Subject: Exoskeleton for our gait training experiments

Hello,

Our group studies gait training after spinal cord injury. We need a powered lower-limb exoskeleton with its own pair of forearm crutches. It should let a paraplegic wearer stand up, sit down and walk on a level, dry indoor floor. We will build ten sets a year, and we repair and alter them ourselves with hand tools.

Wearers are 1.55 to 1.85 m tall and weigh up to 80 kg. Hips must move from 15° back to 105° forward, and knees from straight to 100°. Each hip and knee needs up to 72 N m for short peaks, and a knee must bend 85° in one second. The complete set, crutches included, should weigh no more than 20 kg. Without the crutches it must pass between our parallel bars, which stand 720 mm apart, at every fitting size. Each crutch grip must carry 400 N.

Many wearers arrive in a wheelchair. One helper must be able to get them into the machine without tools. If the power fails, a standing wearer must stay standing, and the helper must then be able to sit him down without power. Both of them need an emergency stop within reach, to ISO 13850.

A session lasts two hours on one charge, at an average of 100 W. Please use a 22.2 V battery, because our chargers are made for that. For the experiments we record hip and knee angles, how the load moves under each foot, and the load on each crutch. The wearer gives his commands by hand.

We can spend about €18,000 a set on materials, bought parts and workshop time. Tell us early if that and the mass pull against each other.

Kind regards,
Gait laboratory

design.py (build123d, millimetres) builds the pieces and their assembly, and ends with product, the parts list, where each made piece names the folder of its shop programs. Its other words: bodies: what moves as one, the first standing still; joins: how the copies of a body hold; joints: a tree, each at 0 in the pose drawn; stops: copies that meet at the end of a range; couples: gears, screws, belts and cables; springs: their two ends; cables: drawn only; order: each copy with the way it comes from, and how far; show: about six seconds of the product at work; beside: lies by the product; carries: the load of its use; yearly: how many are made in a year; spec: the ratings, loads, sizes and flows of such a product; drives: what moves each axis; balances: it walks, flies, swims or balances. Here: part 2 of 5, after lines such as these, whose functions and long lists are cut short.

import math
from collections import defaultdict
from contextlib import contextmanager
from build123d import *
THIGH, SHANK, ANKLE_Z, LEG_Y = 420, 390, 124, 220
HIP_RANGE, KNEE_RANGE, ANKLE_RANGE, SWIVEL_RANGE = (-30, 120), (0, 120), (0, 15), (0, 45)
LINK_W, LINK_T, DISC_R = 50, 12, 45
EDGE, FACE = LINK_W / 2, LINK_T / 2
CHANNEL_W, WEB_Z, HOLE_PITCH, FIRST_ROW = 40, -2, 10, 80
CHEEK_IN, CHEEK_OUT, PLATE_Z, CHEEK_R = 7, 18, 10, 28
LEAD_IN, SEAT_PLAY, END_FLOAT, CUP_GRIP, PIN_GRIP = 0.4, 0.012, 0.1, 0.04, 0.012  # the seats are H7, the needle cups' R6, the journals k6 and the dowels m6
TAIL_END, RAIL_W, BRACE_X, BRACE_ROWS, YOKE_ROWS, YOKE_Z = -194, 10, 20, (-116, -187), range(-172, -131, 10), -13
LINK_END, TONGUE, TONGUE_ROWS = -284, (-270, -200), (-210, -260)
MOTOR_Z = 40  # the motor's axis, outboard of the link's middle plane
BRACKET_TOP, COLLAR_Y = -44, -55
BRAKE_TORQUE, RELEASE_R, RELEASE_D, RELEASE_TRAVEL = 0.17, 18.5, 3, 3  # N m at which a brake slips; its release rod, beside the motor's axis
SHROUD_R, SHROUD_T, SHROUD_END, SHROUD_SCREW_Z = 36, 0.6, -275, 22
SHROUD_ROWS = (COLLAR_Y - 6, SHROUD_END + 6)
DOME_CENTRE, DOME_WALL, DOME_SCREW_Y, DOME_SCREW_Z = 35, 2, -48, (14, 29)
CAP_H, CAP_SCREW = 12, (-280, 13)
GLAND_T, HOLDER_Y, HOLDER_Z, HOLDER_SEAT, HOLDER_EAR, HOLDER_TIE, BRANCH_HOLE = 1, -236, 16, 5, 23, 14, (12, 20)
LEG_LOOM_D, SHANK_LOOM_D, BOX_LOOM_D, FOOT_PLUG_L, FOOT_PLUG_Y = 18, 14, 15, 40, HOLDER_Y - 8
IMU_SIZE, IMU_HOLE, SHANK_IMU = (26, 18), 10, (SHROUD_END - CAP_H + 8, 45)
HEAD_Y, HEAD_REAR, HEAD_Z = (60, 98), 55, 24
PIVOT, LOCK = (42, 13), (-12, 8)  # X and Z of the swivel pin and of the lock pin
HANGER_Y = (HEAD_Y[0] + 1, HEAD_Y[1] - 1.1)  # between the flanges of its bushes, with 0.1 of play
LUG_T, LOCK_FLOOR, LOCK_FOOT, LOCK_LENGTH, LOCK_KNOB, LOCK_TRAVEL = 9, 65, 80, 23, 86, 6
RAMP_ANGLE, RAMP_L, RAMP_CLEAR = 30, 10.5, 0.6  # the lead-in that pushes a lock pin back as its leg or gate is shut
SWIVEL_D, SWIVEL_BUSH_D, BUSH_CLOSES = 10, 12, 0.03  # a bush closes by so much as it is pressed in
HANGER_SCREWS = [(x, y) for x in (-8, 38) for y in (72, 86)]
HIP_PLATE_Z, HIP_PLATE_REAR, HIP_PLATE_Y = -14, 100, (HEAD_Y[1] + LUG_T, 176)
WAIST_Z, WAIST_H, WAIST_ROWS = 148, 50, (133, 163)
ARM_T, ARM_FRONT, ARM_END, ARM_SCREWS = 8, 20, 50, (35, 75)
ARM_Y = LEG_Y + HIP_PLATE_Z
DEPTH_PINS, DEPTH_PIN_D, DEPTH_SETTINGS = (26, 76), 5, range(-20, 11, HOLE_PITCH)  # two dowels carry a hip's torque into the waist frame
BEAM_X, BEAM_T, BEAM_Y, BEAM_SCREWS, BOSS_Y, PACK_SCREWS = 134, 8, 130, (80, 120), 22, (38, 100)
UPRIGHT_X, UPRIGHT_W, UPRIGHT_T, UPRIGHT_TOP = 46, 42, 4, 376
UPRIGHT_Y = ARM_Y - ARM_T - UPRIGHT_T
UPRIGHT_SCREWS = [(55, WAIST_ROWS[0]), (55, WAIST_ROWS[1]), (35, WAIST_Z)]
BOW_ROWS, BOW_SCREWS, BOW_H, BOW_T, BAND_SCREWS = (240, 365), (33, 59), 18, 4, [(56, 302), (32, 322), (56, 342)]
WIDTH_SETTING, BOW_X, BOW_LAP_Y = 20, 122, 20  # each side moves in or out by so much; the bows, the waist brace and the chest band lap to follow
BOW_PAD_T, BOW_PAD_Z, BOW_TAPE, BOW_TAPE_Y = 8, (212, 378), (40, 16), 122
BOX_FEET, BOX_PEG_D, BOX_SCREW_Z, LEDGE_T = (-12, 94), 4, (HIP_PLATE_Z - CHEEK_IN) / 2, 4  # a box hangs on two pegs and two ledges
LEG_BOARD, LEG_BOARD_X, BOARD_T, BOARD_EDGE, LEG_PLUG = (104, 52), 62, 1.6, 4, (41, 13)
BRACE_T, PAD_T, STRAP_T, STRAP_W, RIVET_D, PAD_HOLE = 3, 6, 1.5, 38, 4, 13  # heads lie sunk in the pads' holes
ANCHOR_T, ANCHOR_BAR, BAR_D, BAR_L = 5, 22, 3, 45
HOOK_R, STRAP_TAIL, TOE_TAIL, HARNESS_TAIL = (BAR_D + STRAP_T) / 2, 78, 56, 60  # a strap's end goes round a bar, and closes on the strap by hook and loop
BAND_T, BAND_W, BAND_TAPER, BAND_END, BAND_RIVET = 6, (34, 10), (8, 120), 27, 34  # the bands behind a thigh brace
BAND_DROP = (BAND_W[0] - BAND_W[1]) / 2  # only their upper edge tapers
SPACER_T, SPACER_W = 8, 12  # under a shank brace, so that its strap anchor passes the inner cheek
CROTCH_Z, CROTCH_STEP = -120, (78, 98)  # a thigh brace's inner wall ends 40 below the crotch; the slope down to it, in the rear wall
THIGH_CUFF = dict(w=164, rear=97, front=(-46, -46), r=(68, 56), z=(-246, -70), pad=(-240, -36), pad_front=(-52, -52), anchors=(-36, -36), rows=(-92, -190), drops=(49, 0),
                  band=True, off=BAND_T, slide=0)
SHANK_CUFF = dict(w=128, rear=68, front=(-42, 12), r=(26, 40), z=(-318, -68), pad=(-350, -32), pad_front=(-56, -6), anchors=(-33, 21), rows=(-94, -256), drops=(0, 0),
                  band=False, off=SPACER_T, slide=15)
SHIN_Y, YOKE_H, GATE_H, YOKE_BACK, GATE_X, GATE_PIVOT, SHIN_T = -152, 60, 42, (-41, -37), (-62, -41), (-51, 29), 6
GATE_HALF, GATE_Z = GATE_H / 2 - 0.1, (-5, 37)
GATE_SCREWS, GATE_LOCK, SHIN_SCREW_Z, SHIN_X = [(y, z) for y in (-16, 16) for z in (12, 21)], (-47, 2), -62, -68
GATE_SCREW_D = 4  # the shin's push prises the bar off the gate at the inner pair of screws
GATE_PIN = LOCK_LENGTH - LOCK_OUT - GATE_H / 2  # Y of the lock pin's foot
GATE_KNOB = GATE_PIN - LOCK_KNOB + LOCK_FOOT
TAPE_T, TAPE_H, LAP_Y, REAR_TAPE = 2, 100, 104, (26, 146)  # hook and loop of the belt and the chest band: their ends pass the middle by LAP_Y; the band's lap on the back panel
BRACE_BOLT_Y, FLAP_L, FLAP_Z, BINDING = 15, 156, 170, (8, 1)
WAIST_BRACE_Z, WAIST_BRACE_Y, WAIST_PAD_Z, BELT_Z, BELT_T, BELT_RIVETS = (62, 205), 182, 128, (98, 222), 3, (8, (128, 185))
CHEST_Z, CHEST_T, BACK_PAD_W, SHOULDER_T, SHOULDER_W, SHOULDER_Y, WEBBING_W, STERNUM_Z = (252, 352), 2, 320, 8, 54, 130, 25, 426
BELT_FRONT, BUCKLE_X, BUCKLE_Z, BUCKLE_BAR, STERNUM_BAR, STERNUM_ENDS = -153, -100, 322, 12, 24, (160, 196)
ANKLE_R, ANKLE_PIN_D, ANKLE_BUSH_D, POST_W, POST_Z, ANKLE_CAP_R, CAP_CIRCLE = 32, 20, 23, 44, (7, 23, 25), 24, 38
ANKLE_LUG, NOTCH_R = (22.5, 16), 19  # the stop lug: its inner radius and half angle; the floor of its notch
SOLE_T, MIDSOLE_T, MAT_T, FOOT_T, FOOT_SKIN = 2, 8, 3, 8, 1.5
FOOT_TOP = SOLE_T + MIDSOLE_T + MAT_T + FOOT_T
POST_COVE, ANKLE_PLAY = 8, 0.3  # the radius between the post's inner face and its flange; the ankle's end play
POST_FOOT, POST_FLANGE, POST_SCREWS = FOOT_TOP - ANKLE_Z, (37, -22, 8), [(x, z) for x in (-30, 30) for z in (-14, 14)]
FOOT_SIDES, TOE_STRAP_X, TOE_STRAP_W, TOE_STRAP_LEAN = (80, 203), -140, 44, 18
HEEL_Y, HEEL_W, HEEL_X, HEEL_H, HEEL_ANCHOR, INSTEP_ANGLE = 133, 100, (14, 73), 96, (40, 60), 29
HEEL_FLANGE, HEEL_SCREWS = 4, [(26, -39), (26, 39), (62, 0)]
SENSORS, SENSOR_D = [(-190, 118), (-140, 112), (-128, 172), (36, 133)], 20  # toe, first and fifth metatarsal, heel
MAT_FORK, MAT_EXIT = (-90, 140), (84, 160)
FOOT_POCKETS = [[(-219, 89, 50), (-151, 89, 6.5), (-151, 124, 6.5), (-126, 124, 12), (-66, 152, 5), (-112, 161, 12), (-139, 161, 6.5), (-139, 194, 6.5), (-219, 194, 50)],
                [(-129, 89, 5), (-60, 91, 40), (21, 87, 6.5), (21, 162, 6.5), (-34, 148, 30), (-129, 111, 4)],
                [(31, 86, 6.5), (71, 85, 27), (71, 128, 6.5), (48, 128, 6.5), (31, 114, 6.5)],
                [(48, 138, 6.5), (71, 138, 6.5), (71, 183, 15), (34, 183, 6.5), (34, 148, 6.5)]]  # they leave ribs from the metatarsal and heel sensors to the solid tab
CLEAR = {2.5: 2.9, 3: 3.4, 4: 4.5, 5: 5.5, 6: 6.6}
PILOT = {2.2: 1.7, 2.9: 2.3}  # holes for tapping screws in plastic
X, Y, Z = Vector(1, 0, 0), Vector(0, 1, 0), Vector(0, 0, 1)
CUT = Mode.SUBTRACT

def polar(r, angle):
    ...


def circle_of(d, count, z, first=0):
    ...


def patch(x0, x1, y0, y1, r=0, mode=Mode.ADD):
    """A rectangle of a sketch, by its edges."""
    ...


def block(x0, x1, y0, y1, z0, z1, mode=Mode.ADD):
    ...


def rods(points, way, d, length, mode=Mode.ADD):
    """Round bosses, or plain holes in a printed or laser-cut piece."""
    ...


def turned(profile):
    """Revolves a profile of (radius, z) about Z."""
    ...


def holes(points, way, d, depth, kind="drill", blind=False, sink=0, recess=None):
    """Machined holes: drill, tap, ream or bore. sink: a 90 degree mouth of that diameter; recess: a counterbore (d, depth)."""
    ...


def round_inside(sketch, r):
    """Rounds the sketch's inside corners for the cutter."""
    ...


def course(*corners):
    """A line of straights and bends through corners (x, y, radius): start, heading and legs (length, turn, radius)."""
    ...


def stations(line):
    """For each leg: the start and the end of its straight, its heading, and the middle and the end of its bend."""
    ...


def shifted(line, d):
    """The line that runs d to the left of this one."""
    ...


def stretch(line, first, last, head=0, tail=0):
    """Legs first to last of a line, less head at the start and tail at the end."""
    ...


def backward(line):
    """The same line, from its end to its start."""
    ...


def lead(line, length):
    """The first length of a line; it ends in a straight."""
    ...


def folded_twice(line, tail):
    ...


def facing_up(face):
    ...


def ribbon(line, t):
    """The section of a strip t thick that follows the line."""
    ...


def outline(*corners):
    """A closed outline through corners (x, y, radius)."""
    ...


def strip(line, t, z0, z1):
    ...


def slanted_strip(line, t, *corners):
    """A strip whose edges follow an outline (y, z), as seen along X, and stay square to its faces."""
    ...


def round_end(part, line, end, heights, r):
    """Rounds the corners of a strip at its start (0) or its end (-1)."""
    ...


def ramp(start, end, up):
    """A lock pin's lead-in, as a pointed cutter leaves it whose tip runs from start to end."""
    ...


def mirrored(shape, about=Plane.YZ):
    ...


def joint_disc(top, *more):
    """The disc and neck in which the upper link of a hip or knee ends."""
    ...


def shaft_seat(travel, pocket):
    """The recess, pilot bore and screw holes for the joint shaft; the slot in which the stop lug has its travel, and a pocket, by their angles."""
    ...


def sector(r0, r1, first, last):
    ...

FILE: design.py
# ================================================================ Leg covers
def u_section(half, z0, centre, y):
    """The shrouds' section at height y: flat sides from z0 to centre, and a half round."""
    a, b, c, d, e = (half, y, z0), (half, y, centre), (0, y, centre + half), (-half, y, centre), (-half, y, z0)
    return Face(Wire([Edge.make_line(a, b), Edge.make_three_point_arc(b, c, d), Edge.make_line(d, e), Edge.make_line(e, a)]))


def dome_body(wall):
    r, half, base = DISC_R - wall, SHROUD_R - wall, PLATE_Z - wall
    with BuildPart() as part:
        with BuildSketch(Plane.XZ):
            add(outline((0, base), (r, base), (r, DOME_CENTRE + r, r), (0, DOME_CENTRE + r)))
        revolve(axis=Axis.Z)
        loft([u_section(half, base, centre, y) for y, centre in ((COLLAR_Y - wall, SHROUD_R), (BRACKET_TOP, SHROUD_R), (-20, 24))], ruled=True)
    return part.part


def make_dome():
    with BuildPart() as part:
        add(dome_body(0))
        add(dome_body(DOME_WALL), mode=CUT)
        for s in (-1, 1):
            rods([(s * SHROUD_R, DOME_SCREW_Y, z) for z in DOME_SCREW_Z], -s * X, CLEAR[3], DOME_WALL + 0.1, CUT)
    return part.part


SHROUD_LINE = ((SHROUD_R - SHROUD_T / 2, 0), 90, [(SHROUD_R, 180, SHROUD_R - SHROUD_T / 2), (SHROUD_R, 0, 0)])
SHROUD_L, SHROUD_MID = COLLAR_Y - SHROUD_END - 0.6, (COLLAR_Y + SHROUD_END) / 2


def make_shroud():
    """Turned end for end, it serves the other leg."""
    with BuildPart() as part:
        strip(SHROUD_LINE, SHROUD_T, -SHROUD_L / 2, SHROUD_L / 2)
        rods([(SHROUD_R, SHROUD_SCREW_Z, y - SHROUD_MID) for y in SHROUD_ROWS], -X, CLEAR[3], 2, CUT)
        with BuildSketch(Plane.YZ.offset(SHROUD_R)):  # wiring window
            patch(HOLDER_Z - 7, HOLDER_Z + 7, -98, 98, 4)
        extrude(amount=-2, mode=CUT)
    return part.part


def make_gland_plate():
    with BuildPart() as part:
        with BuildSketch():
            patch(HOLDER_Z - 10, HOLDER_Z + 11, SHROUD_END + 1.5, COLLAR_Y - 1.5, 3)
            with Locations((HOLDER_Z, HOLDER_Y)):
                SlotOverall(*BRANCH_HOLE[::-1], rotation=90, mode=CUT)
        extrude(amount=GLAND_T)
        rods([(SHROUD_SCREW_Z, y, 0) for y in SHROUD_ROWS], Z, CLEAR[3], GLAND_T, CUT)
        rods([(HOLDER_Z, HOLDER_Y + s * HOLDER_EAR, 0) for s in (-1, 1)], Z, 3.1, GLAND_T, CUT)
    return part.part


def make_loom_holder():
    """An open saddle: the finished loom is laid in and tied above and below the hole that passes its branches, plugs and all."""
    half, end = SHANK_LOOM_D / 2, HOLDER_TIE + 4
    with BuildPart() as part:
        with BuildSketch():
            patch(-8, 8, -HOLDER_EAR - 5, HOLDER_EAR + 5, 5)
        extrude(amount=2)
        block(-half, half, -end, end, 0, HOLDER_SEAT + 3)
        block(-8, 8, -HOLDER_TIE + 3, HOLDER_TIE - 3, 0, HOLDER_SEAT + 3)
        rods([(0, -end, HOLDER_SEAT + LEG_LOOM_D / 2)], Y, LEG_LOOM_D, 2 * end, CUT)
        with BuildSketch():
            SlotOverall(*BRANCH_HOLE[::-1], rotation=90)
        extrude(amount=HOLDER_SEAT + 3, mode=CUT)
        for s in (-1, 1):
            block(-half, half, s * HOLDER_TIE - 2.1, s * HOLDER_TIE + 2.1, 2, 3.5, CUT)
        rods([(0, s * HOLDER_EAR, 0) for s in (-1, 1)], Z, 3.1, 2, CUT)
    return part.part


def make_cable_tie(d):
    """Through the saddle and round a loom; Y away from the saddle's foot."""
    half, r, centre = SHANK_LOOM_D / 2, d / 2, HOLDER_SEAT + d / 2
    angle = math.degrees(math.acos(r / math.hypot(half, centre - 3.5)) - math.atan2(centre - 3.5, half))
    x, y = polar(r, angle)
    a, b, c, e = (half, 3.5), (x, centre + y), (-x, centre + y), (-half, 3.5)
    loop = facing_up(Face(Wire([Edge.make_line(a, b), Edge.make_three_point_arc(b, (0, centre + r), c), Edge.make_line(c, e), Edge.make_line(e, a)])))
    with BuildPart() as part:
        with BuildSketch():
            offset(loop, 1)
            patch(r + 0.5, r + 4.5, centre - 2, centre + 2)
            add(loop, mode=CUT)
        extrude(amount=1.8, both=True)
    return part.part


def make_foot_plug():
    """M12 plug and socket, mated."""
    r = SHANK_LOOM_D / 2
    with BuildPart() as part:
        turned([(0, 0), (r - 2, 0), (r, 2), (r, FOOT_PLUG_L / 2 - 0.5), (r - 0.5, FOOT_PLUG_L / 2), (r, FOOT_PLUG_L / 2 + 0.5), (r, FOOT_PLUG_L - 8), (3, FOOT_PLUG_L), (0, FOOT_PLUG_L)])
    return part.part


def make_end_cap():
    floor, inside = SHROUD_END - CAP_H, SHROUD_R - SHROUD_T
    with BuildPart() as part:
        extrude(u_section(SHROUD_R, CHEEK_IN, SHROUD_R, floor), amount=CAP_H, dir=Y)
        fillet(part.edges().group_by(Axis.Y)[0].group_by(Axis.Z)[1:][0] + part.edges().group_by(Axis.Y)[0].sort_by(Axis.Z)[-1:], 8)
        extrude(u_section(inside, CHEEK_IN, SHROUD_R, SHROUD_END), amount=11, dir=Y)
        extrude(u_section(inside - 2, CHEEK_OUT + 9, SHROUD_R, floor + 6), amount=30, dir=Y, mode=CUT)
        extrude(u_section(inside - 6, CHEEK_OUT + 2, SHROUD_R, floor + 2), amount=30, dir=Y, mode=CUT)
        block(-EDGE - 0.1, EDGE + 0.1, LINK_END, 0, 0, CHEEK_OUT + 0.1, CUT)
        block(-EDGE, EDGE, SHROUD_END, 0, 0, 30, CUT)
        with BuildSketch(Plane.XZ.offset(-floor)):  # way for the brake's release rod
            patch(-RELEASE_D / 2 - 0.5, RELEASE_D / 2 + 0.5, 0, MOTOR_Z - RELEASE_R + RELEASE_D, 1.5)
        extrude(amount=-CAP_H, mode=CUT)
        for s in (-1, 1):
            rods([(s * SHROUD_R, *CAP_SCREW)], -s * X, CLEAR[3], 12, CUT)
            rods([(s * SHROUD_R, *CAP_SCREW)], -s * X, 6, 4, CUT)
            rods([(s * inside, SHROUD_ROWS[1], SHROUD_SCREW_Z)], -s * X, PILOT[2.9], 11, CUT)
            rods([(s * IMU_HOLE, floor + 1, SHANK_IMU[1])], Y, 5.5, SHANK_IMU[0] - floor - 1)  # posts for the inertial sensor
            rods([(s * IMU_HOLE, SHANK_IMU[0], SHANK_IMU[1])], -Y, PILOT[2.2], 6, CUT)
    return part.part


def make_inertial_sensor():
    with BuildPart() as part:
        with BuildSketch():
            RectangleRounded(*IMU_SIZE, 2)
        extrude(amount=BOARD_T)
        block(-2.5, 2.5, -2.5, 2.5, BOARD_T, BOARD_T + 1.2)
        block(-5, 5, 4.5, 8.5, BOARD_T, BOARD_T + 5)  # keyed plug
        rods([(s * IMU_HOLE, 0, 0) for s in (-1, 1)], Z, 2.4, BOARD_T, CUT)
    return part.part


# ================================================================ Ankle and foot
ANKLE_END = POST_Z[2] + 1 + ANKLE_PLAY
ANKLE_PIN = [(0, ANKLE_END), (ANKLE_PIN_D / 2 - 0.525, ANKLE_END), (ANKLE_PIN_D / 2 - 0.025, ANKLE_END - 0.5), (ANKLE_PIN_D / 2 - 0.025, FACE), (ANKLE_PIN_D / 2 + 0.02, FACE - 0.3),
             (ANKLE_PIN_D / 2 + 0.02, -FACE), (13, -FACE), (13, -FACE - 2), (12.5, -FACE - 2.5), (0, -FACE - 2.5)]


def make_ankle_pin():
    with BuildPart() as part:
        turned(ANKLE_PIN)
        holes([(0, 0, -FACE - 2.5)], Z, 14, 19, blind=True)
        holes([(0, 0, ANKLE_END)], -Z, 6, 10, "tap", blind=True)
    return part.part


def bush_profile(outside, flange, length):
    r = outside / 2 + 0.02
    return [(0, length), (r - 0.3, length), (r, length - 0.5), (r, 0), (flange / 2, 0), (flange / 2, -1), (0, -1)]


ANKLE_BUSH, SWIVEL_BUSH = bush_profile(ANKLE_BUSH_D, 28, 8), bush_profile(SWIVEL_BUSH_D, 16, 10)


def make_bush(profile, bore):
    with BuildPart() as part:
        turned(profile)
        holes([(0, 0, profile[0][1])], -Z, bore + BUSH_CLOSES, profile[0][1] + 1, "bore")
    return part.part


def make_ankle_bush():
    return make_bush(ANKLE_BUSH, ANKLE_PIN_D)


def make_swivel_bush():
    return make_bush(SWIVEL_BUSH, SWIVEL_D)


ANKLE_CAP_H = 7
ANKLE_CAP = [(0, ANKLE_CAP_H), (ANKLE_CAP_R - 1, ANKLE_CAP_H), (ANKLE_CAP_R, ANKLE_CAP_H - 1), (ANKLE_CAP_R, 0.5), (ANKLE_CAP_R - 0.5, 0), (0, 0)]


def make_ankle_cap():
    with BuildPart() as part:
        turned(ANKLE_CAP)
        holes([(0, 0, 0)], Z, 28.4, 5.6, "bore", blind=True)
        holes(circle_of(CAP_CIRCLE, 6, ANKLE_CAP_H), -Z, CLEAR[3], ANKLE_CAP_H, recess=(6, 3.2))
    return part.part


def make_foot_bracket(cove=True):
    """The ankle's whole moment passes down its solid post, which blends into the flange on the inner side."""
    half, inner, t = POST_FLANGE
    top, face = POST_FOOT + t, POST_Z[0]
    root = [(top, face, POST_COVE)] if cove else [(top, face - POST_COVE), (top + POST_COVE, face - POST_COVE), (top + POST_COVE, face)]
    with BuildPart() as part:
        with BuildSketch(Plane.XY.offset(inner)) as sketch:
            Circle(ANKLE_CAP_R + 0.5)
            patch(-POST_W / 2, POST_W / 2, POST_FOOT, 0)
            patch(-half, half, POST_FOOT, POST_FOOT + t)
            round_inside(sketch, 3.2)
        extrude(amount=POST_Z[1] - inner)
        extrude(Plane.YZ * outline((top, inner), *root, (ANKLE_R, face), (ANKLE_R, inner)), amount=half, both=True, mode=CUT)
        rods([(0, 0, POST_Z[1])], Z, 2 * ANKLE_CAP_R, POST_Z[2] - POST_Z[1])
        with BuildSketch(Plane.XY.offset(POST_Z[0])) as lug:  # the stop for both ends of the travel
            add(sector(ANKLE_LUG[0], ANKLE_R, -90 - ANKLE_LUG[1], -90 + ANKLE_LUG[1]))
            fillet(lug.vertices(), 1)
        extrude(amount=-LINK_T)
        holes([(0, 0, POST_Z[2])], -Z, ANKLE_BUSH_D, POST_Z[2] - POST_Z[0], "bore", sink=ANKLE_BUSH_D + 2 * LEAD_IN)
        for y, d in ((-44, 11), (-64, 14)):
            holes([(0, y, POST_Z[1])], -Z, d, POST_Z[1] - face)
        holes([(s * 9, y, POST_Z[1]) for y in (-38, -53) for s in (-1, 1)], -Z, 3, 6, "tap", blind=True)
        holes(circle_of(CAP_CIRCLE, 6, POST_Z[2]), -Z, 3, 7.5, "tap", blind=True)
        holes([(x, POST_FOOT, z) for x, z in POST_SCREWS], Y, CLEAR[5], t)
    return part.part


def sole_outline(inset=0):
    """Drawn for the right foot, x from the ankle and y from the middle plane; turned over, it serves the left."""
    a, b = FOOT_SIDES[0] - 4 + inset, FOOT_SIDES[1] + 4 - inset
    return outline((-240 + 2 * inset, a, 60 - inset), (-105, a, 100), (-60, a + 8, 100), (78 - inset, a + 2, 40), (78 - inset, 187 - inset, 40), (-50, 187 - inset, 60), (-102, b, 60), (-240 + 2 * inset, b, 66 - inset))


def make_sole():
    with BuildPart() as part:
        extrude(sole_outline(), amount=SOLE_T)
    return part.part


def make_midsole():
    with BuildPart() as part:
        extrude(sole_outline(), amount=MIDSOLE_T)
    return part.part


def make_sensor_mat():
    with BuildPart() as part:
        with BuildSketch():
            add(sole_outline(4))
            with Locations(*SENSORS):  # nests and wire channels
                Circle(SENSOR_D / 2 + 0.5, mode=CUT)
            for a, b in ((SENSORS[0], SENSORS[1]), (SENSORS[1], MAT_FORK), (SENSORS[2], MAT_FORK), (MAT_FORK, SENSORS[3]), (SENSORS[3], MAT_EXIT)):
                add(ribbon(course(a, b), 5), mode=CUT)
            with Locations(MAT_FORK):
                Circle(5, mode=CUT)
            for y in FOOT_SIDES:
                patch(TOE_STRAP_X - TOE_STRAP_W / 2 - 1, TOE_STRAP_X + TOE_STRAP_W / 2 + 1, y - 15, y + 15, 1, CUT)
        extrude(amount=MAT_T)
    return part.part


def make_force_sensor():
    with BuildPart() as part:
        turned([(0, 0), (SENSOR_D / 2 - 3, 0), (SENSOR_D / 2 - 3, MAT_T - 0.5), (SENSOR_D / 2, MAT_T - 0.5), (SENSOR_D / 2, MAT_T), (0, MAT_T)])
    return part.part


def make_foot_plate():
    """Drawn for the right foot; the ankle's whole moment passes through its tab."""
    a, b = FOOT_SIDES
    half, tab = POST_FLANGE[0], LEG_Y + POST_Z[1]
    with BuildPart() as part:
        with BuildSketch():
            add(outline((-222, a, 58), (-105, a, 100), (-60, a + 8, 100), (74, a + 2, 30), (74, 186, 18), (half, 186, 14), (half, tab, 3), (-half, tab, 3),
                        (-half, 200, 26), (-80, 200, 100), (-108, b, 100), (-222, b, 58)))
            with Locations((TOE_STRAP_X, a + BAR_D + 1.6), (TOE_STRAP_X, b - BAR_D - 1.6)):  # for the toe strap
                SlotOverall(TOE_STRAP_W + 4, 3.2, mode=CUT)
        extrude(amount=FOOT_T)
        with BuildSketch():
            add([outline(*corners) for corners in FOOT_POCKETS])
            with Locations(SENSORS[0]):
                Circle(SENSOR_D / 2, mode=CUT)
        extrude(amount=FOOT_T - FOOT_SKIN, mode=CUT)
        holes([(x, LEG_Y + z, FOOT_T) for x, z in POST_SCREWS], -Z, 5, FOOT_T, "tap")
        holes([(x, HEEL_Y + y, FOOT_T) for x, y in HEEL_SCREWS], -Z, 4, FOOT_T, "tap")
    return part.part


def make_foot_plate_left():
    return mirrored(make_foot_plate(), Plane.XZ)


def make_heel_cup():
    front, rear = HEEL_X
    half = HEEL_W / 2 - BRACE_T / 2
    line = course((front, -half), (rear - BRACE_T / 2, -half, 27), (rear - BRACE_T / 2, half, 27), (front, half))
    with BuildPart() as part:
        strip(line, BRACE_T, 0, HEEL_H)
        for end in (0, -1):
            round_end(part, line, end, [HEEL_H], 25)
        strip(shifted(line, 8), 16, 0, HEEL_FLANGE)
        rods([(x, y, 0) for x, y in HEEL_SCREWS], Z, CLEAR[4], HEEL_FLANGE, CUT)
        rods([(HEEL_ANCHOR[0], -HEEL_W / 2, HEEL_ANCHOR[1])], Y, RIVET_D + 0.1, HEEL_W, CUT)
    return part.part


def toe_arch():
    """Out of one slot of the foot plate and into the other."""
    a, b, z = FOOT_SIDES[0] + BAR_D + STRAP_T / 2, FOOT_SIDES[1] - BAR_D - STRAP_T / 2, FOOT_TOP - FOOT_T
    return course((a, z), (a, 55, 36), (a + 28, 82, 32), (b - 40, 82, 42), (b, 44, 32), (b, z))


TOE_STRAP = folded_twice(toe_arch(), TOE_TAIL)


# ================================================================ Braces, pads and straps: x to the rear, y inward from the outer face, z up
def cuff_line(cuff, inward, front):
    a, b, rear = inward, cuff["w"] - inward, cuff["rear"] - inward
    return course((front[0], a), (rear, a, cuff["r"][0] - inward), (rear, b, cuff["r"][1] - inward), (front[1], b))


def brace_line(cuff):
    return cuff_line(cuff, BRACE_T / 2, cuff["front"])


def pad_line(cuff):
    return cuff_line(cuff, BRACE_T + PAD_T / 2, cuff["pad_front"])


def anchor_holes(cuff, d):
    rods([(cuff["anchors"][0], 0, z) for z in cuff["rows"]], Y, d, BRACE_T + PAD_T, CUT)
    rods([(cuff["anchors"][1], cuff["w"], z - drop) for z, drop in zip(cuff["rows"], cuff["drops"])], -Y, d, BRACE_T + PAD_T, CUT)


def screw_ways(cuff, d):
    """Holes or slots for the brace's screws, ways to those that set the link's length, and ways for the driver through the wall opposite."""
    wall, rows = BRACE_T + PAD_T, [z for z in TONGUE_ROWS if z > cuff["z"][0]]
    with BuildSketch(Plane.XZ) as ways, Locations(*[(s * BRACE_X, z) for s in (-1, 1) for z in BRACE_ROWS]):
        if cuff["slide"]:
            SlotOverall(d + 2 * cuff["slide"], d)
        else:
            Circle(d / 2)
    extrude(ways.sketch, amount=-wall, mode=CUT)
    rods([(s * HOLE_PITCH, 0, z) for s in (-1, 1) for z in rows], Y, 11, wall, CUT)
    if cuff["slide"]:
        with BuildSketch(Plane.XZ.offset(-cuff["w"])) as notches:
            for z in BRACE_ROWS:
                patch(-BRACE_X, BRACE_X + 8, z - 4.5, z + 4.5, 4)
        extrude(notches.sketch, amount=wall, mode=CUT)
    else:
        rods([(s * x, cuff["w"], z) for s in (-1, 1) for x, heights in ((BRACE_X, BRACE_ROWS[1:]), (HOLE_PITCH, rows)) for z in heights], -Y, 9, wall, CUT)

def band_rivet_holes(cuff, d):
    if cuff["band"]:
        rods([(BAND_RIVET, cuff["w"], z - BAND_DROP) for z in BRACE_ROWS], -Y, d, BRACE_T + PAD_T, CUT)


def crotch_cut(rear, inner):
    """What a thigh cuff loses, seen from behind: its upper edge falls from the height rear to the height inner."""
    start, far = CROTCH_STEP[0] - 18, THIGH_CUFF["w"] + 10
    return Plane.YZ * outline((start, rear), (CROTCH_STEP[0], rear, 12), (CROTCH_STEP[1], inner, 12), (far, inner), (far, 0), (start, 0))


def make_brace(cuff):
    line = brace_line(cuff)
    with BuildPart() as part:
        strip(line, BRACE_T, *cuff["z"])
        if cuff["band"]:
            extrude(crotch_cut(cuff["z"][1], CROTCH_Z), amount=cuff["w"], both=True, mode=CUT)
        round_end(part, line, 0, cuff["z"], 18)
        round_end(part, line, -1, (cuff["z"][0], CROTCH_Z if cuff["band"] else cuff["z"][1]), 18)
        for span in ((0, 1, 60, 26), (1, 2, 27, 70)) if cuff["band"] else ():  # two windows between its bands
            window = make_strip(stretch(line, *span), BRACE_T + 2, BRACE_ROWS[0] - BRACE_ROWS[1] - BAND_W[0] - 2, 12)
            add(window.moved(Pos(0, 0, sum(BRACE_ROWS) / 2)), mode=CUT)
        anchor_holes(cuff, RIVET_D + 0.1)
        band_rivet_holes(cuff, RIVET_D + 0.1)
        screw_ways(cuff, CLEAR[4])
    return part.part


BAND_LINE = cuff_line(THIGH_CUFF, -BAND_T / 2, (-EDGE - 1, BAND_END))


def make_band(up):
    """Carries the thigh's push, and the pull of the straps, round to the link; it tapers as its moment falls. up: the sense of Z."""
    root, tip, w = up * BAND_W[0] / 2, up * (BAND_W[1] - BAND_W[0] / 2), THIGH_CUFF["w"] + BAND_T
    with BuildPart() as part:
        slanted_strip(BAND_LINE, BAND_T, (-2 * BAND_T, -root), (w + 1, -root), (w + 1, tip), (BAND_TAPER[1], tip), (BAND_TAPER[0], root), (-2 * BAND_T, root))
        for s in (-1, 1):
            with BuildSketch(Plane.XZ):
                add(outline((BRACE_X - 8, s * root), (-EDGE - 1, s * up * 6), (-EDGE - 1, s * root)))
            extrude(amount=BAND_T, mode=CUT)
        holes([(s * BRACE_X, -BAND_T, 0) for s in (-1, 1)], Y, CLEAR[4], BAND_T)
        holes([(BAND_RIVET, w, -up * BAND_DROP)], -Y, RIVET_D + 0.1, BAND_T)
    return part.part


def make_thigh_band():
    return make_band(1)


def make_thigh_band_right():
    return make_band(-1)


def make_brace_spacer():
    with BuildPart() as part:
        with BuildSketch():
            SlotCenterToCenter(2 * BRACE_X, SPACER_W)
        extrude(amount=SPACER_T)
        rods([(s * BRACE_X, 0, 0) for s in (-1, 1)], Z, CLEAR[4], SPACER_T, CUT)
    return part.part


def make_pad(cuff):
    low, high = cuff["pad"]
    rear, inner = cuff["z"][1] + 6, CROTCH_Z + 4 if cuff["band"] else high
    with BuildPart() as part:
        strip(pad_line(cuff), PAD_T, low, high)
        if cuff["band"]:
            extrude(crotch_cut(rear, inner), amount=cuff["w"], both=True, mode=CUT)
        round_end(part, pad_line(cuff), 0, [high], 42)
        round_end(part, pad_line(cuff), 0, [low], 25)
        round_end(part, pad_line(cuff), -1, [low, inner], 25)
        with BuildSketch(Plane.XZ):  # lower behind the limb
            add(outline((12, high + 5), (12, high), (26, rear), (140, rear), (140, high + 5)))
        extrude(amount=-cuff["w"], mode=CUT)
        if cuff["slide"]:  # passes the shin bar when the brace is set forward
            with BuildSketch(Plane.XZ):
                patch(cuff["pad_front"][0] - 10, GATE_X[0] + cuff["slide"] + 1, SHIN_Y - 24, SHIN_Y + 24, 6)
            extrude(amount=-BRACE_T - PAD_T, mode=CUT)
        anchor_holes(cuff, 10)
        band_rivet_holes(cuff, 10)
        screw_ways(cuff, PAD_HOLE)
    return part.part


def strap_arch(w, anchors, shoulders, front, insets, r_side, r_front):
    """Over the limb, from under one anchor's bar to under the other's."""
    out = ANCHOR_T - BAR_D / 2 - HOOK_R
    return course((anchors[0] - ANCHOR_BAR, -out), (shoulders[0], -out, r_side[0]), (front, insets[0], r_front[0]), (front, w - insets[1], r_front[1]),
                  (shoulders[1], w + out, r_side[1]), (anchors[1] - ANCHOR_BAR, w + out))


ARCHES = {"Thigh": strap_arch(THIGH_CUFF["w"], THIGH_CUFF["anchors"], (-80, -80), -108, (52, 52), (24, 24), (105, 105)),
          "Shank": strap_arch(SHANK_CUFF["w"], SHANK_CUFF["anchors"], (-68, -24), -73, (24, 58), (7, 28), (60, 70)),
          "Ankle": strap_arch(HEEL_W, (0, 0), (-104, -104), -132, (28, 28), (24, 24), (30, 30))}
THIGH_STRAP, SHANK_STRAP, ANKLE_STRAP = (folded_twice(arch, STRAP_TAIL) for arch in ARCHES.values())


def make_strip(line, t, width, r=0):
    with BuildPart() as part:
        strip(line, t, -width / 2, width / 2)
        for end in (0, -1) if r else ():
            round_end(part, line, end, (-width / 2, width / 2), r)
    return part.part


def make_thigh_brace_left():
    return make_brace(THIGH_CUFF)


def make_thigh_brace_right():
    return mirrored(make_brace(THIGH_CUFF), Plane.XZ)


def make_shank_brace_left():
    return make_brace(SHANK_CUFF)


def make_shank_brace_right():
    return mirrored(make_brace(SHANK_CUFF), Plane.XZ)


def make_thigh_pad_left():
    return make_pad(THIGH_CUFF)


def make_thigh_pad_right():
    return mirrored(make_pad(THIGH_CUFF), Plane.XZ)


def make_shank_pad_left():
    return make_pad(SHANK_CUFF)


def make_shank_pad_right():
    return mirrored(make_pad(SHANK_CUFF), Plane.XZ)


def make_thigh_strap():
    return make_strip(THIGH_STRAP, STRAP_T, STRAP_W)


def make_sloped_strap(line, t, sense):
    """The upper thigh strap falls from its outer anchor to its inner one, under the crotch. sense: that of the fall along Z."""
    half, w, drop = STRAP_W / 2, THIGH_CUFF["w"], sense * THIGH_CUFF["drops"][0]
    edge = [(-20, 0), (12, 0), (w - 12, drop), (w + 20, drop)]
    with BuildPart() as part:
        slanted_strip(line, t, *[(y, z - half) for y, z in edge], *[(y, z + half) for y, z in edge[::-1]])
    return part.part


def make_upper_thigh_strap_left():
    return make_sloped_strap(THIGH_STRAP, STRAP_T, -1)


def make_upper_thigh_strap_right():
    return make_sloped_strap(THIGH_STRAP, STRAP_T, 1)


def make_shank_strap():
    return make_strip(SHANK_STRAP, STRAP_T, STRAP_W)


def make_ankle_strap():
    return make_strip(ANKLE_STRAP, STRAP_T, STRAP_W)


def make_toe_strap(lean):
    """Cut on the slant, so that it leans over the shoe's toe; Y is up."""
    half, top = TOE_STRAP_W / 2, 100
    shift = (top - FOOT_TOP) * math.tan(math.radians(lean))
    with BuildPart() as part:
        slanted_strip(TOE_STRAP, STRAP_T, (0, -half), (FOOT_TOP, -half), (top, shift - half), (top, shift + half), (FOOT_TOP, half), (0, half))
    return part.part


def make_toe_strap_left():
    return make_toe_strap(TOE_STRAP_LEAN)


def make_toe_strap_right():
    return make_toe_strap(-TOE_STRAP_LEAN)


def make_strap_anchor():
    half, ear, bar = STRAP_W / 2 + 1, BAR_L / 2 + 1, ANCHOR_T - BAR_D / 2
    with BuildPart() as part:
        with BuildSketch(Plane.XY.offset(ANCHOR_T - BAR_D)):
            add(outline((10, 0, 6), (-14, ear, 3), (-ANCHOR_BAR - 5, ear, 2), (-ANCHOR_BAR - 5, half), (-ANCHOR_BAR + 5, half),
                        (-ANCHOR_BAR + 5, -half), (-ANCHOR_BAR - 5, -half), (-ANCHOR_BAR - 5, -ear, 2), (-14, -ear, 3)))
        extrude(amount=BAR_D)
        rods([(0, 0, 0)], Z, 11, ANCHOR_T)
        rods([(-ANCHOR_BAR, y, bar) for y in (-ear, half)], Y, 6.8, ear - half)
        rods([(-ANCHOR_BAR, -BAR_L / 2, bar)], Y, BAR_D + 0.2, BAR_L + 1, CUT)  # for the steel bar
        rods([(0, 0, 0)], Z, RIVET_D + 0.1, ANCHOR_T, CUT)
    return part.part


# ================================================================ Shin bar: drawn about its middle height, the same for both legs
LATCH_EAR, HINGE_EAR = (GATE_Z[0], 10), (18, 40)
GATE_RAMP = [(GATE_X[0] + RAMP_L, RAMP_CLEAR - GATE_H / 2, z) for z in (LATCH_EAR[0] - 8, LATCH_EAR[1] + 0.5)]
_ahead, _beyond, _behind = GATE_PIVOT[0] - GATE_X[0], GATE_Z[1] - GATE_PIVOT[1], YOKE_BACK[0] - GATE_PIVOT[0]
GATE_RANGE = (0, round(math.degrees(math.atan2(_ahead, _beyond) + math.asin(_behind / math.hypot(_ahead, _beyond))), 1))  # open, its heel meets the yoke


def make_shin_yoke(lead_in=True):
    with BuildPart() as part:
        block(*YOKE_BACK, -YOKE_H / 2, YOKE_H / 2, -CHEEK_OUT, HINGE_EAR[1])
        block(YOKE_BACK[1], -EDGE, -YOKE_H / 2, YOKE_H / 2, -CHEEK_OUT, -CHEEK_IN)
        block(YOKE_BACK[1], -EDGE - 8, -YOKE_H / 2, YOKE_H / 2, -CHEEK_IN, -1)
        for s in (-1, 1):
            block(GATE_X[0] + 2, YOKE_BACK[0], s * GATE_H / 2, s * YOKE_H / 2, *HINGE_EAR)
            block(GATE_LOCK[0], YOKE_BACK[0], s * GATE_H / 2, s * YOKE_H / 2, LATCH_EAR[0], HINGE_EAR[0])
        block(GATE_X[0], YOKE_BACK[0], -GATE_H / 2, -YOKE_H / 2, *LATCH_EAR)
        with BuildSketch(Plane.YZ.offset(YOKE_BACK[0])):  # window
            patch(-18, 18, 3, 32, 6.5)
        extrude(amount=-EDGE - YOKE_BACK[0], mode=CUT)
        holes([(YOKE_BACK[0], y - SHIN_Y, YOKE_Z) for y in YOKE_ROWS], X, CLEAR[4], -EDGE - YOKE_BACK[0])  # four are used; they set the bar's height
        holes([(GATE_LOCK[0], -YOKE_H / 2, GATE_LOCK[1])], Y, 8.2, (YOKE_H - GATE_H) / 2)
        for s in (-1, 1):
            holes([(GATE_PIVOT[0], s * YOKE_H / 2, GATE_PIVOT[1])], -s * Y, 5.1, (YOKE_H - GATE_H) / 2)
        if lead_in:
            ramp(*GATE_RAMP, -X)
    return part.part


def make_shin_gate():
    with BuildPart() as part:
        with BuildSketch(Plane.YZ.offset(GATE_X[0])):
            patch(-GATE_HALF, GATE_HALF, *GATE_Z, 2)
            patch(-10, 10, 9, 23, 3.5, CUT)
        extrude(amount=GATE_X[1] - GATE_X[0])
        with BuildSketch(Plane.YZ.offset(GATE_X[1])):  # hollow at the back
            patch(3 - GATE_H / 2, GATE_H / 2 - 3, 8.5, 24, 3.5)
        extrude(amount=-10, mode=CUT)
        block(GATE_X[1] - 4.5, GATE_X[1], -GATE_H, GATE_H, GATE_PIVOT[1], HINGE_EAR[1], CUT)  # lets the heel pass the yoke as the gate opens
        with BuildSketch(Plane.YZ.offset(GATE_X[0])), Locations((GATE_KNOB + LOCK_TRAVEL / 2, GATE_LOCK[1])):  # its ends stop the knob
            SlotOverall(LOCK_TRAVEL + 4, 4.2)
        extrude(amount=GATE_LOCK[0] - GATE_X[0], mode=CUT)
        holes([(GATE_PIVOT[0], GATE_HALF, GATE_PIVOT[1])], -Y, 5.1, 2 * GATE_HALF)
        holes([(GATE_X[0], y, z) for y, z in GATE_SCREWS], X, GATE_SCREW_D, 7.5, "tap", blind=True)
        holes([(GATE_LOCK[0], -GATE_HALF, GATE_LOCK[1])], Y, 8, GATE_HALF + GATE_PIN + LOCK_FOOT - LOCK_FLOOR, "ream", blind=True)
    return part.part


SHIN_LINE = course((GATE_X[0] - SHIN_T / 2, -36), (GATE_X[0] - SHIN_T / 2, 9, 27), (SHIN_X - SHIN_T / 2, 53, 27), (SHIN_X - SHIN_T / 2, 82))


def make_shin_bar():
    """x to the rear, y inward from the link's middle plane, z up."""
    with BuildPart() as part:
        strip(SHIN_LINE, SHIN_T, -GATE_HALF, GATE_HALF)
        for end in (0, -1):
            round_end(part, SHIN_LINE, end, (-GATE_HALF, GATE_HALF), 3)
        with BuildSketch(Plane.YZ.offset(GATE_X[0])):
            patch(-23, -14, -9, 9, 2)
            with Locations((-GATE_LOCK[1], GATE_KNOB + LOCK_TRAVEL)):
                SlotOverall(18, 5, rotation=90)
        extrude(amount=-SHIN_T, mode=CUT)
        with BuildSketch(Plane.YZ.offset(SHIN_X)):
            patch(72, 77, -16, 16, 2)
        extrude(amount=-SHIN_T, mode=CUT)
        start, _, heading, _, _ = stations(SHIN_LINE)[1]
        across = Vector(*polar(1, heading + 90))
        holes([start + Vector(*polar(s, heading)) - across * SHIN_T / 2 for s in (10, 31)], across, 13, SHIN_T)
        holes([(GATE_X[0] - SHIN_T, -z, y) for y, z in GATE_SCREWS], X, CLEAR[GATE_SCREW_D], SHIN_T)
        holes([(SHIN_X - SHIN_T, -SHIN_SCREW_Z + 2, s * 12) for s in (-1, 1)], X, RIVET_D + 0.1, SHIN_T)
    return part.part


GUARD_LINE = course((SHIN_X + BRACE_T / 2, 52), (SHIN_X + BRACE_T / 2, 84, 40), (SHIN_X + 26, 112))
GUARD_H, GUARD_Y = 184, -196
SHIN_PAD_LINE = shifted(GUARD_LINE, -(BRACE_T + PAD_T) / 2)
GUARD_RIVETS = [(SHIN_X, -SHIN_SCREW_Z + 2, h * (SHIN_Y - GUARD_Y) + s * 12) for s in (-1, 1) for h in (-1, 1)]


def make_shin_pad():
    with BuildPart() as part:
        add(make_strip(SHIN_PAD_LINE, PAD_T, GUARD_H, 10))
        rods(GUARD_RIVETS, X, 10, BRACE_T + PAD_T, CUT)
    return part.part


def make_shin_guard():
    with BuildPart() as part:
        add(make_strip(GUARD_LINE, BRACE_T, GUARD_H, 10))
        rods(GUARD_RIVETS, X, RIVET_D + 0.1, BRACE_T, CUT)
    return part.part


# ================================================================ Hip hangers and swivel
def hanger_blank():
    """Hip disc and head."""
    low, high = HANGER_Y
    head = outline((-EDGE, low), (HEAD_REAR, low, 4), (HEAD_REAR, high, 4), (-EDGE, high))
    with BuildPart() as part:
        extrude(joint_disc(high, head), amount=LINK_T, dir=Z)
        extrude(head, amount=HEAD_Z, dir=Z)
        shaft_seat([270 - a for a in HIP_RANGE], (-28, 52))
    return part.part


def make_hip_hanger_left():
    low, high = HANGER_Y
    with BuildPart() as part:
        add(hanger_blank())
        with BuildSketch(Plane.XY.offset(HEAD_Z)):
            patch(-21, 50, low + 4, high - 3, 3.5)
        extrude(amount=-3, mode=CUT)
        with BuildSketch(Plane.XY.offset(HEAD_Z)):
            patch(-3, 32, low + 4, high - 3, 6.5)
        extrude(amount=-HEAD_Z - 2, mode=CUT)
        with BuildSketch(Plane.XY.offset(HEAD_Z)), Locations((LOCK[0], LOCK_KNOB - LOCK_TRAVEL / 2)):
            SlotOverall(LOCK_TRAVEL + 4, 4.2, rotation=90)
        extrude(amount=LOCK[1] - HEAD_Z, mode=CUT)
        holes([(PIVOT[0], high, PIVOT[1])], -Y, SWIVEL_BUSH_D, high - low, "ream")
        holes([(LOCK[0], high, LOCK[1])], -Y, 8, high - LOCK_FLOOR, "ream", blind=True)
    return part.part


def make_hip_hanger_right():
    """Bolted solid."""
    with BuildPart() as part:
        add(hanger_blank())
        with BuildSketch(Plane.XY.offset(HEAD_Z)):
            patch(-22, 52, HEAD_Y[0] + 4, HEAD_Y[1] - 4, 6.5)
        extrude(amount=2 - HEAD_Z, mode=CUT)
        holes([(x, y, 2) for x, y in HANGER_SCREWS], -Z, CLEAR[5], 2 + FACE)
    return mirrored(part.part)


def hip_plate_blank():
    """The plate by which a leg hangs on the waist frame; its rows of dowel holes set the waist's depth, and screws in the rows above and below clamp it."""
    with BuildPart() as part:
        with BuildSketch(Plane.XY.offset(HIP_PLATE_Z)) as sketch:
            add(outline((-EDGE, HEAD_Y[0], 4), (30, HEAD_Y[0]), (30, HEAD_Y[0] - LUG_T), (64, HEAD_Y[0] - LUG_T), (64, HIP_PLATE_Y[0] + 14), (HIP_PLATE_REAR, HIP_PLATE_Y[0] + 14, 4),
                        (HIP_PLATE_REAR, HIP_PLATE_Y[1], 4), (-EDGE, HIP_PLATE_Y[1], 4)))
            round_inside(sketch, 6.5)
            for y in WAIST_ROWS:
                patch(-20, 4, y - 7.5, y + 7.5, 6.5, CUT)
        extrude(amount=-CHEEK_IN - HIP_PLATE_Z)
        holes([(x + step, y, -CHEEK_IN) for y in WAIST_ROWS for x in ARM_SCREWS for step in DEPTH_SETTINGS], -Z, CLEAR[5], -CHEEK_IN - HIP_PLATE_Z)
        holes([(x + step, WAIST_Z, -CHEEK_IN) for x in DEPTH_PINS for step in DEPTH_SETTINGS], -Z, DEPTH_PIN_D + 0.03, -CHEEK_IN - HIP_PLATE_Z, "ream")
        holes([(x, WAIST_Z, -CHEEK_IN) for x in BOX_FEET], -Z, BOX_PEG_D + 0.3, -CHEEK_IN - HIP_PLATE_Z)
        holes([(x, HIP_PLATE_Y[1], BOX_SCREW_Z) for x in BOX_FEET], -Y, 3, 7, "tap", blind=True)
    return part.part


SWIVEL_RAMP = [(x, HEAD_Y[1] - RAMP_CLEAR, HEAD_Z - RAMP_L) for x in (-EDGE - 8, LOCK[0] + 12)]


def make_hip_plate_left(lead_in=True):
    swing = math.radians(SWIVEL_RANGE[1])
    rear = HEAD_REAR - PIVOT[0]
    stop = (PIVOT[0] + rear * math.cos(swing) + 8 * math.sin(swing), PIVOT[1] - rear * math.sin(swing) + 8 * math.cos(swing))
    with BuildPart() as part:
        add(hip_plate_blank())
        block(-EDGE, 64, HEAD_Y[1], HIP_PLATE_Y[0], -CHEEK_IN, HEAD_Z)
        block(30, 64, HEAD_Y[0] - LUG_T, HEAD_Y[0], -CHEEK_IN, HEAD_Z)
        with BuildSketch(Plane.XY.offset(-CHEEK_IN)):  # the open hanger's back meets this wall
            patch(45, 64, HEAD_Y[0] - 1, HEAD_Y[1] + 1)
            patch(30, stop[0], HEAD_Y[0], HEAD_Y[1], 4.2, CUT)
        extrude(amount=stop[1] + CHEEK_IN)
        with BuildSketch(Plane.XY.offset(-CHEEK_IN)):
            patch(30, stop[0], HEAD_Y[0], HEAD_Y[1], 4.2)
        extrude(amount=-3.5, mode=CUT)
        with BuildSketch(Plane.XY.offset(-CHEEK_IN)):  # the shut hanger lies on this pad
            patch(-21, -9, 66, 84, 3)
        extrude(amount=CHEEK_IN - FACE)
        holes([(10, 79, -CHEEK_IN)], -Z, 24, -CHEEK_IN - HIP_PLATE_Z)
        holes([(PIVOT[0], HIP_PLATE_Y[0], PIVOT[1])], -Y, SWIVEL_D, LUG_T, "ream", sink=14)
        holes([(PIVOT[0], HEAD_Y[0] - LUG_T, PIVOT[1])], Y, SWIVEL_D, LUG_T, "ream")
        holes([(LOCK[0], HIP_PLATE_Y[0], LOCK[1])], -Y, 8.2, LUG_T)
        if lead_in:
            ramp(*SWIVEL_RAMP, Z)
    return part.part


def make_hip_plate_right():
    with BuildPart() as part:
        add(hip_plate_blank())
        with BuildSketch(Plane.XY.offset(-CHEEK_IN)):
            patch(-18, 48, 66, 92, 4)
        extrude(amount=CHEEK_IN - FACE)
        holes([(15, 79, -FACE)], -Z, 20, -FACE - HIP_PLATE_Z)
        holes([(x, y, -FACE) for x, y in HANGER_SCREWS], -Z, 5, -FACE - HIP_PLATE_Z, "tap")
    return mirrored(part.part)


SWIVEL_L = HEAD_Y[1] - HEAD_Y[0] + 2 * LUG_T
SWIVEL_PIN = [(0, 0), (SWIVEL_D / 2 - 0.52, 0), (SWIVEL_D / 2 - 0.02, -0.5), (SWIVEL_D / 2 - 0.02, 2.02 - SWIVEL_L), (6.7, 0.3 - SWIVEL_L), (6.7, -SWIVEL_L), (0, -SWIVEL_L)]
LOCK_PIN = [(0, LOCK_LENGTH), (3.47, LOCK_LENGTH), (3.97, LOCK_LENGTH - 0.5), (3.97, 0.3), (3.67, 0), (0, 0)]
LOCK_SPRING = dict(wire=0.6, outer=7.4, active_coils=7, free_length=23, fitted_length=LOCK_FOOT - LOCK_FLOOR)


def make_swivel_pin():
    with BuildPart() as part:
        turned(SWIVEL_PIN)
        holes([(0, 0, 0)], -Z, 6, 12, "tap", blind=True)
    return part.part


def make_lock_pin():
    with BuildPart() as part:
        turned(LOCK_PIN)
        holes([(3.97, 0, LOCK_KNOB - LOCK_FOOT)], -X, 4, 7.94, "tap")
    return part.part


def make_lock_spring():
    with BuildPart() as part:
        rods([(0, 0, 0)], Z, LOCK_SPRING["outer"], LOCK_SPRING["fitted_length"])
        rods([(0, 0, 0)], Z, LOCK_SPRING["outer"] - 2 * LOCK_SPRING["wire"], LOCK_SPRING["fitted_length"], CUT)
    return part.part


# ================================================================ Waist frame and trunk support
ARM_LINE = course((ARM_FRONT, ARM_T / 2 - ARM_Y), (98, ARM_T / 2 - ARM_Y, 12), (BEAM_X - ARM_T / 2, -170, 12), (BEAM_X - ARM_T / 2, -ARM_END))


def make_waist_connector():
    """Its rows of holes set the waist's width; turned over, it serves the other side."""
    with BuildPart() as part:
        strip(ARM_LINE, ARM_T, -WAIST_H / 2, WAIST_H / 2)
        holes([(x, -ARM_Y, z - WAIST_Z) for x in ARM_SCREWS for z in WAIST_ROWS] + [(x, -ARM_Y, z - WAIST_Z) for x, z in UPRIGHT_SCREWS], Y, 5, ARM_T, "tap")
        holes([(BEAM_X, -y, z - WAIST_Z) for y in range(BEAM_SCREWS[0] - WIDTH_SETTING, BEAM_SCREWS[1] + WIDTH_SETTING + 1, HOLE_PITCH) for z in WAIST_ROWS], -X, 5, ARM_T, "tap")
        holes([(BEAM_X, -y, 0) for y in (66, 90, 114, 138)], -X, 18, ARM_T)
        holes([(56, -ARM_Y, 0)], Y, 17, ARM_T)
        holes([(x, -ARM_Y, 0) for x in DEPTH_PINS], Y, DEPTH_PIN_D, ARM_T, "ream")
        a, b, heading, _, _ = stations(ARM_LINE)[1]
        way = Vector(*polar(1, heading + 90))
        holes([(a + b) / 2 - way * ARM_T / 2], way, 24, ARM_T)
    return part.part


def make_back_beam():
    """X along the beam, Y up, Z to the rear from its front face. It carries both hips' torque, and is solid up to its outer screws."""
    with BuildPart() as part:
        with BuildSketch():
            patch(-BEAM_Y, BEAM_Y, -WAIST_H / 2, WAIST_H / 2, 5)
            for s in (-1, 1):
                patch(s * 106, s * 126, -8, 8, 6.5, CUT)
        extrude(amount=BEAM_T)
        with BuildSketch():
            patch(-BOSS_Y, BOSS_Y, -WAIST_H / 2, WAIST_H / 2, 4)
        extrude(amount=-ARM_T)
        holes([(0, 0, BEAM_T)], -Z, 25, BEAM_T + ARM_T)
        holes([(s * y, z - WAIST_Z, BEAM_T) for s in (-1, 1) for y in BEAM_SCREWS for z in WAIST_ROWS], -Z, CLEAR[5], BEAM_T, sink=11.2)
        holes([(s * y, 0, BEAM_T) for s in (-1, 1) for y in PACK_SCREWS], -Z, 4, BEAM_T, "tap")
        holes([(s * BRACE_BOLT_Y, z - WAIST_Z, -ARM_T) for s in (-1, 1) for z in WAIST_ROWS], Z, 5, 10.5, "tap", blind=True)
    return part.part


def make_trunk_upright():
    with BuildPart() as part:
        with BuildSketch():
            patch(UPRIGHT_X - UPRIGHT_W / 2, UPRIGHT_X + UPRIGHT_W / 2, WAIST_Z - WAIST_H / 2, UPRIGHT_TOP, 4)
            with Locations((UPRIGHT_X, 265)):
                SlotOverall(48, 10, rotation=90, mode=CUT)
            with Locations(*UPRIGHT_SCREWS):
                Circle(CLEAR[5] / 2, mode=CUT)
        extrude(amount=UPRIGHT_T)
        holes([(x, z, UPRIGHT_T) for x in BOW_SCREWS for z in BOW_ROWS] + [(x, z, UPRIGHT_T) for x, z in BAND_SCREWS], -Z, 4, UPRIGHT_T, "tap")
    return part.part


BOW_Y, BOW_R = UPRIGHT_Y - BOW_T / 2, 48
BOW_HOLES = range(-BOW_LAP_Y - 2 * WIDTH_SETTING, BOW_LAP_Y + 2 * WIDTH_SETTING + 1, HOLE_PITCH)
BOW_LINE = course((BOW_SCREWS[0] - 8, -BOW_Y), (BOW_X - BOW_T / 2, -BOW_Y, BOW_R), (BOW_X - BOW_T / 2, BOW_HOLES[-1] + 6))
BOW_TONGUE_LINE = course((BOW_SCREWS[0] - 8, BOW_Y), (BOW_X + BOW_T / 2, BOW_Y, BOW_R), (BOW_X + BOW_T / 2, -BOW_LAP_Y - 7))


def make_back_bow():
    """The left half of a bow; its row of holes follows the waist's width."""
    with BuildPart() as part:
        add(make_strip(BOW_LINE, BOW_T, BOW_H, 4))
        rods([(x, -UPRIGHT_Y, 0) for x in BOW_SCREWS], Y, CLEAR[4], BOW_T, CUT)
        rods([(BOW_X, y, 0) for y in BOW_HOLES], -X, CLEAR[3], BOW_T, CUT)
    return part.part


def make_bow_tongue():
    """The right half, which laps behind the left."""
    with BuildPart() as part:
        add(make_strip(BOW_TONGUE_LINE, BOW_T, BOW_H, 4))
        rods([(x, UPRIGHT_Y, 0) for x in BOW_SCREWS], -Y, CLEAR[4], BOW_T, CUT)
        holes([(BOW_X, s * BOW_LAP_Y, 0) for s in (-1, 1)], X, 3, BOW_T, "tap")
    return part.part


def bow_face(side):
    """x of the front face of a bow's left or right half."""
    return BOW_X - BOW_T * (side < 0)


_inset = TAPE_T + BOW_PAD_T / 2
_left, _right, _flank, _r = bow_face(-1) - _inset, bow_face(1) - _inset, UPRIGHT_Y - BOW_T - _inset, BOW_R - BOW_T / 2 - _inset
BOW_PAD_LINE = course((BOW_SCREWS[1] + 7, -_flank), (_left, -_flank, _r), (_left, 72, 30), (_right, 96, 30), (_right, _flank, _r), (BOW_SCREWS[1] + 7, _flank))


def make_bow_pad():
    """Keeps the wearer's back off both bows and their screws."""
    return make_strip(BOW_PAD_LINE, BOW_PAD_T, BOW_PAD_Z[1] - BOW_PAD_Z[0])


def make_flat_tape(length, width):
    with BuildPart() as part:
        with BuildSketch():
            Rectangle(length, width)
        extrude(amount=TAPE_T)
    return part.part


WAIST_SIDE, WAIST_REAR, WAIST_R, TAB_Y = WAIST_BRACE_Y - BRACE_T / 2, BEAM_X - ARM_T - BRACE_T / 2, 100, 70
BRACE_HOLES = range(-BRACE_BOLT_Y - WIDTH_SETTING, BRACE_BOLT_Y + WIDTH_SETTING + 1, HOLE_PITCH)


def waist_line(rear, end):
    """From the left flank round the back to y = end."""
    return course((-46, -WAIST_SIDE), (rear, -WAIST_SIDE, WAIST_R), (rear, end))


WAIST_LINES = {-1: waist_line(WAIST_REAR - BRACE_T, BRACE_HOLES[-1] + 10), 1: waist_line(WAIST_REAR, TAB_Y)}
_inset = (BRACE_T + PAD_T) / 2
_rear, _flank = WAIST_REAR - BRACE_T - _inset, WAIST_SIDE - _inset
WAIST_PAD_LINE = course((-60, -_flank), (_rear, -_flank, WAIST_R - _inset), (_rear, _flank, WAIST_R - _inset), (-60, _flank))


def waist_half(line):
    """The halves lap on the back beam's boss, and their rows of holes follow the waist's width."""
    low, high = WAIST_BRACE_Z
    with BuildPart() as part:
        strip(line, BRACE_T, low, high)
        round_end(part, line, 0, [low], 28)
        with BuildSketch(Plane.XZ):  # set back under the belt, to clear the raised thigh
            add(outline((-50, 92), (-6, 106, 12), (-6, high, 12), (12, high), (12, high + 5), (-50, high + 5)))
        extrude(amount=WAIST_BRACE_Y, both=True, mode=CUT)
        window = make_strip(stretch(line, 0, 1, line[2][0][0] - 1, line[2][1][0] - 24), BRACE_T + 2, 64)
        add(window.moved(Pos(0, 0, WAIST_Z - 8)), mode=CUT)
        rods([(WAIST_REAR + BRACE_T, y, z) for y in BRACE_HOLES for z in WAIST_ROWS], -X, CLEAR[5], 3 * BRACE_T, CUT)
        rods([(BELT_RIVETS[0], -WAIST_BRACE_Y, z) for z in BELT_RIVETS[1]], Y, RIVET_D + 0.1, BRACE_T, CUT)
    return part.part


def make_waist_brace_left():
    return waist_half(WAIST_LINES[-1])


def make_waist_brace():
    """The right half, which lies behind the left."""
    high = WAIST_BRACE_Z[1]
    with BuildPart() as part:
        mirror(waist_half(WAIST_LINES[1]), about=Plane.XZ)
        with BuildSketch(Plane.YZ.offset(WAIST_REAR - BRACE_T / 2)):  # carrying tab
            add(outline((-TAB_Y, high - 1), (TAB_Y, high - 1), (TAB_Y, high), (42, high + 24, 20), (-42, high + 24, 20), (-TAB_Y, high)))
        extrude(amount=BRACE_T)
        rods([(WAIST_REAR + 2, s * 28, high + 8) for s in (-1, 1)], -X, 14, 4, CUT)
    return part.part


def make_waist_pad():
    with BuildPart() as part:
        add(make_strip(WAIST_PAD_LINE, PAD_T, 160, 35))
        rods([(BELT_RIVETS[0], -200, z - WAIST_PAD_Z) for z in BELT_RIVETS[1]], Y, 10, 400, CUT)
        rods([(WAIST_REAR, s * BRACE_BOLT_Y, z - WAIST_PAD_Z) for s in (-1, 1) for z in WAIST_ROWS], -X, PAD_HOLE, 2 * BRACE_T + PAD_T, CUT)
    return part.part


def front_corners(girth, inset):
    """From the left flank round the wearer's front to the end of the lap, so far inside the outer layer. girth: the flank's y, its corner's x and radius; the front's x, its corners' y and radius."""
    flank, shoulder, r_flank, front, half, r = girth
    slant = math.atan2(shoulder - front, flank - half)
    x, y = front + inset, half - inset * math.tan(slant / 2)
    return [(shoulder + inset / math.cos(slant), -flank, r_flank), (x, -y, r - inset), (x, y, r - inset), (x + (LAP_Y - y) * math.tan(slant), LAP_Y)]


def across_front(girth, inset, margin=0):
    """The line of the lap alone."""
    _, left, right, end = front_corners(girth, inset)
    return stretch(course((end[0], -LAP_Y), left, right, end), 0, 2, margin, margin)


BELT = (WAIST_BRACE_Y + BELT_T / 2, -82, 45, BELT_FRONT, 55, 120)
BELT_LINES = [course((20, -BELT[0]), *front_corners(BELT, inset)) for inset in (0, BELT_T + TAPE_T)]
FLAP_LINE = backward(lead(backward(across_front(BELT, -BELT_T, 8)), FLAP_L))

def make_belt(line):
    """Half of the waist belt. The halves lap in front, where they close by hook and loop on a girth 100 larger or smaller."""
    with BuildPart() as part:
        add(make_strip(line, BELT_T, BELT_Z[1] - BELT_Z[0], 8))
        rods([(BELT_RIVETS[0], -200, z - sum(BELT_Z) / 2) for z in BELT_RIVETS[1]], Y, RIVET_D + 0.1, 30, CUT)
    return part.part


def make_waist_belt_left():
    return make_belt(BELT_LINES[0])


def make_waist_belt_right():
    return mirrored(make_belt(BELT_LINES[1]), Plane.XZ)


def make_belt_flap():
    return make_strip(FLAP_LINE, BELT_T, TAPE_H, 4)


FLAP_TAB_LINE = stretch(shifted(FLAP_LINE, (BELT_T + STRAP_T) / 2), 0, 2, 1, 3)


def make_flap_tab():
    return make_strip(FLAP_TAB_LINE, STRAP_T, 20)


BINDING_LINES = [stretch(shifted(line, (BELT_T + BINDING[1]) / 2), 0, 1, 10, tail) for line, tail in zip(BELT_LINES, (0, 32))]


def make_belt_binding_left():
    return make_strip(BINDING_LINES[0], BINDING[1], BINDING[0])


def make_belt_binding_right():
    return mirrored(make_strip(BINDING_LINES[1], BINDING[1], BINDING[0]), Plane.XZ)


def make_belt_ring():
    with BuildPart() as part:
        with BuildSketch():
            add(outline((-16, 0, 3), (16, 0, 3), (16, 32, 15), (-16, 32, 15)))
            add(outline((-12.5, 4, 1), (12.5, 4, 1), (12.5, 28, 11), (-12.5, 28, 11)), mode=CUT)
        extrude(amount=3)
    return part.part


CHEST_SIDE, CHEST_REAR, CHEST_FRONT = ARM_Y - ARM_T + CHEST_T / 2, 127, -133
CHEST = (CHEST_SIDE, -40, 60, CHEST_FRONT, 50, 70)
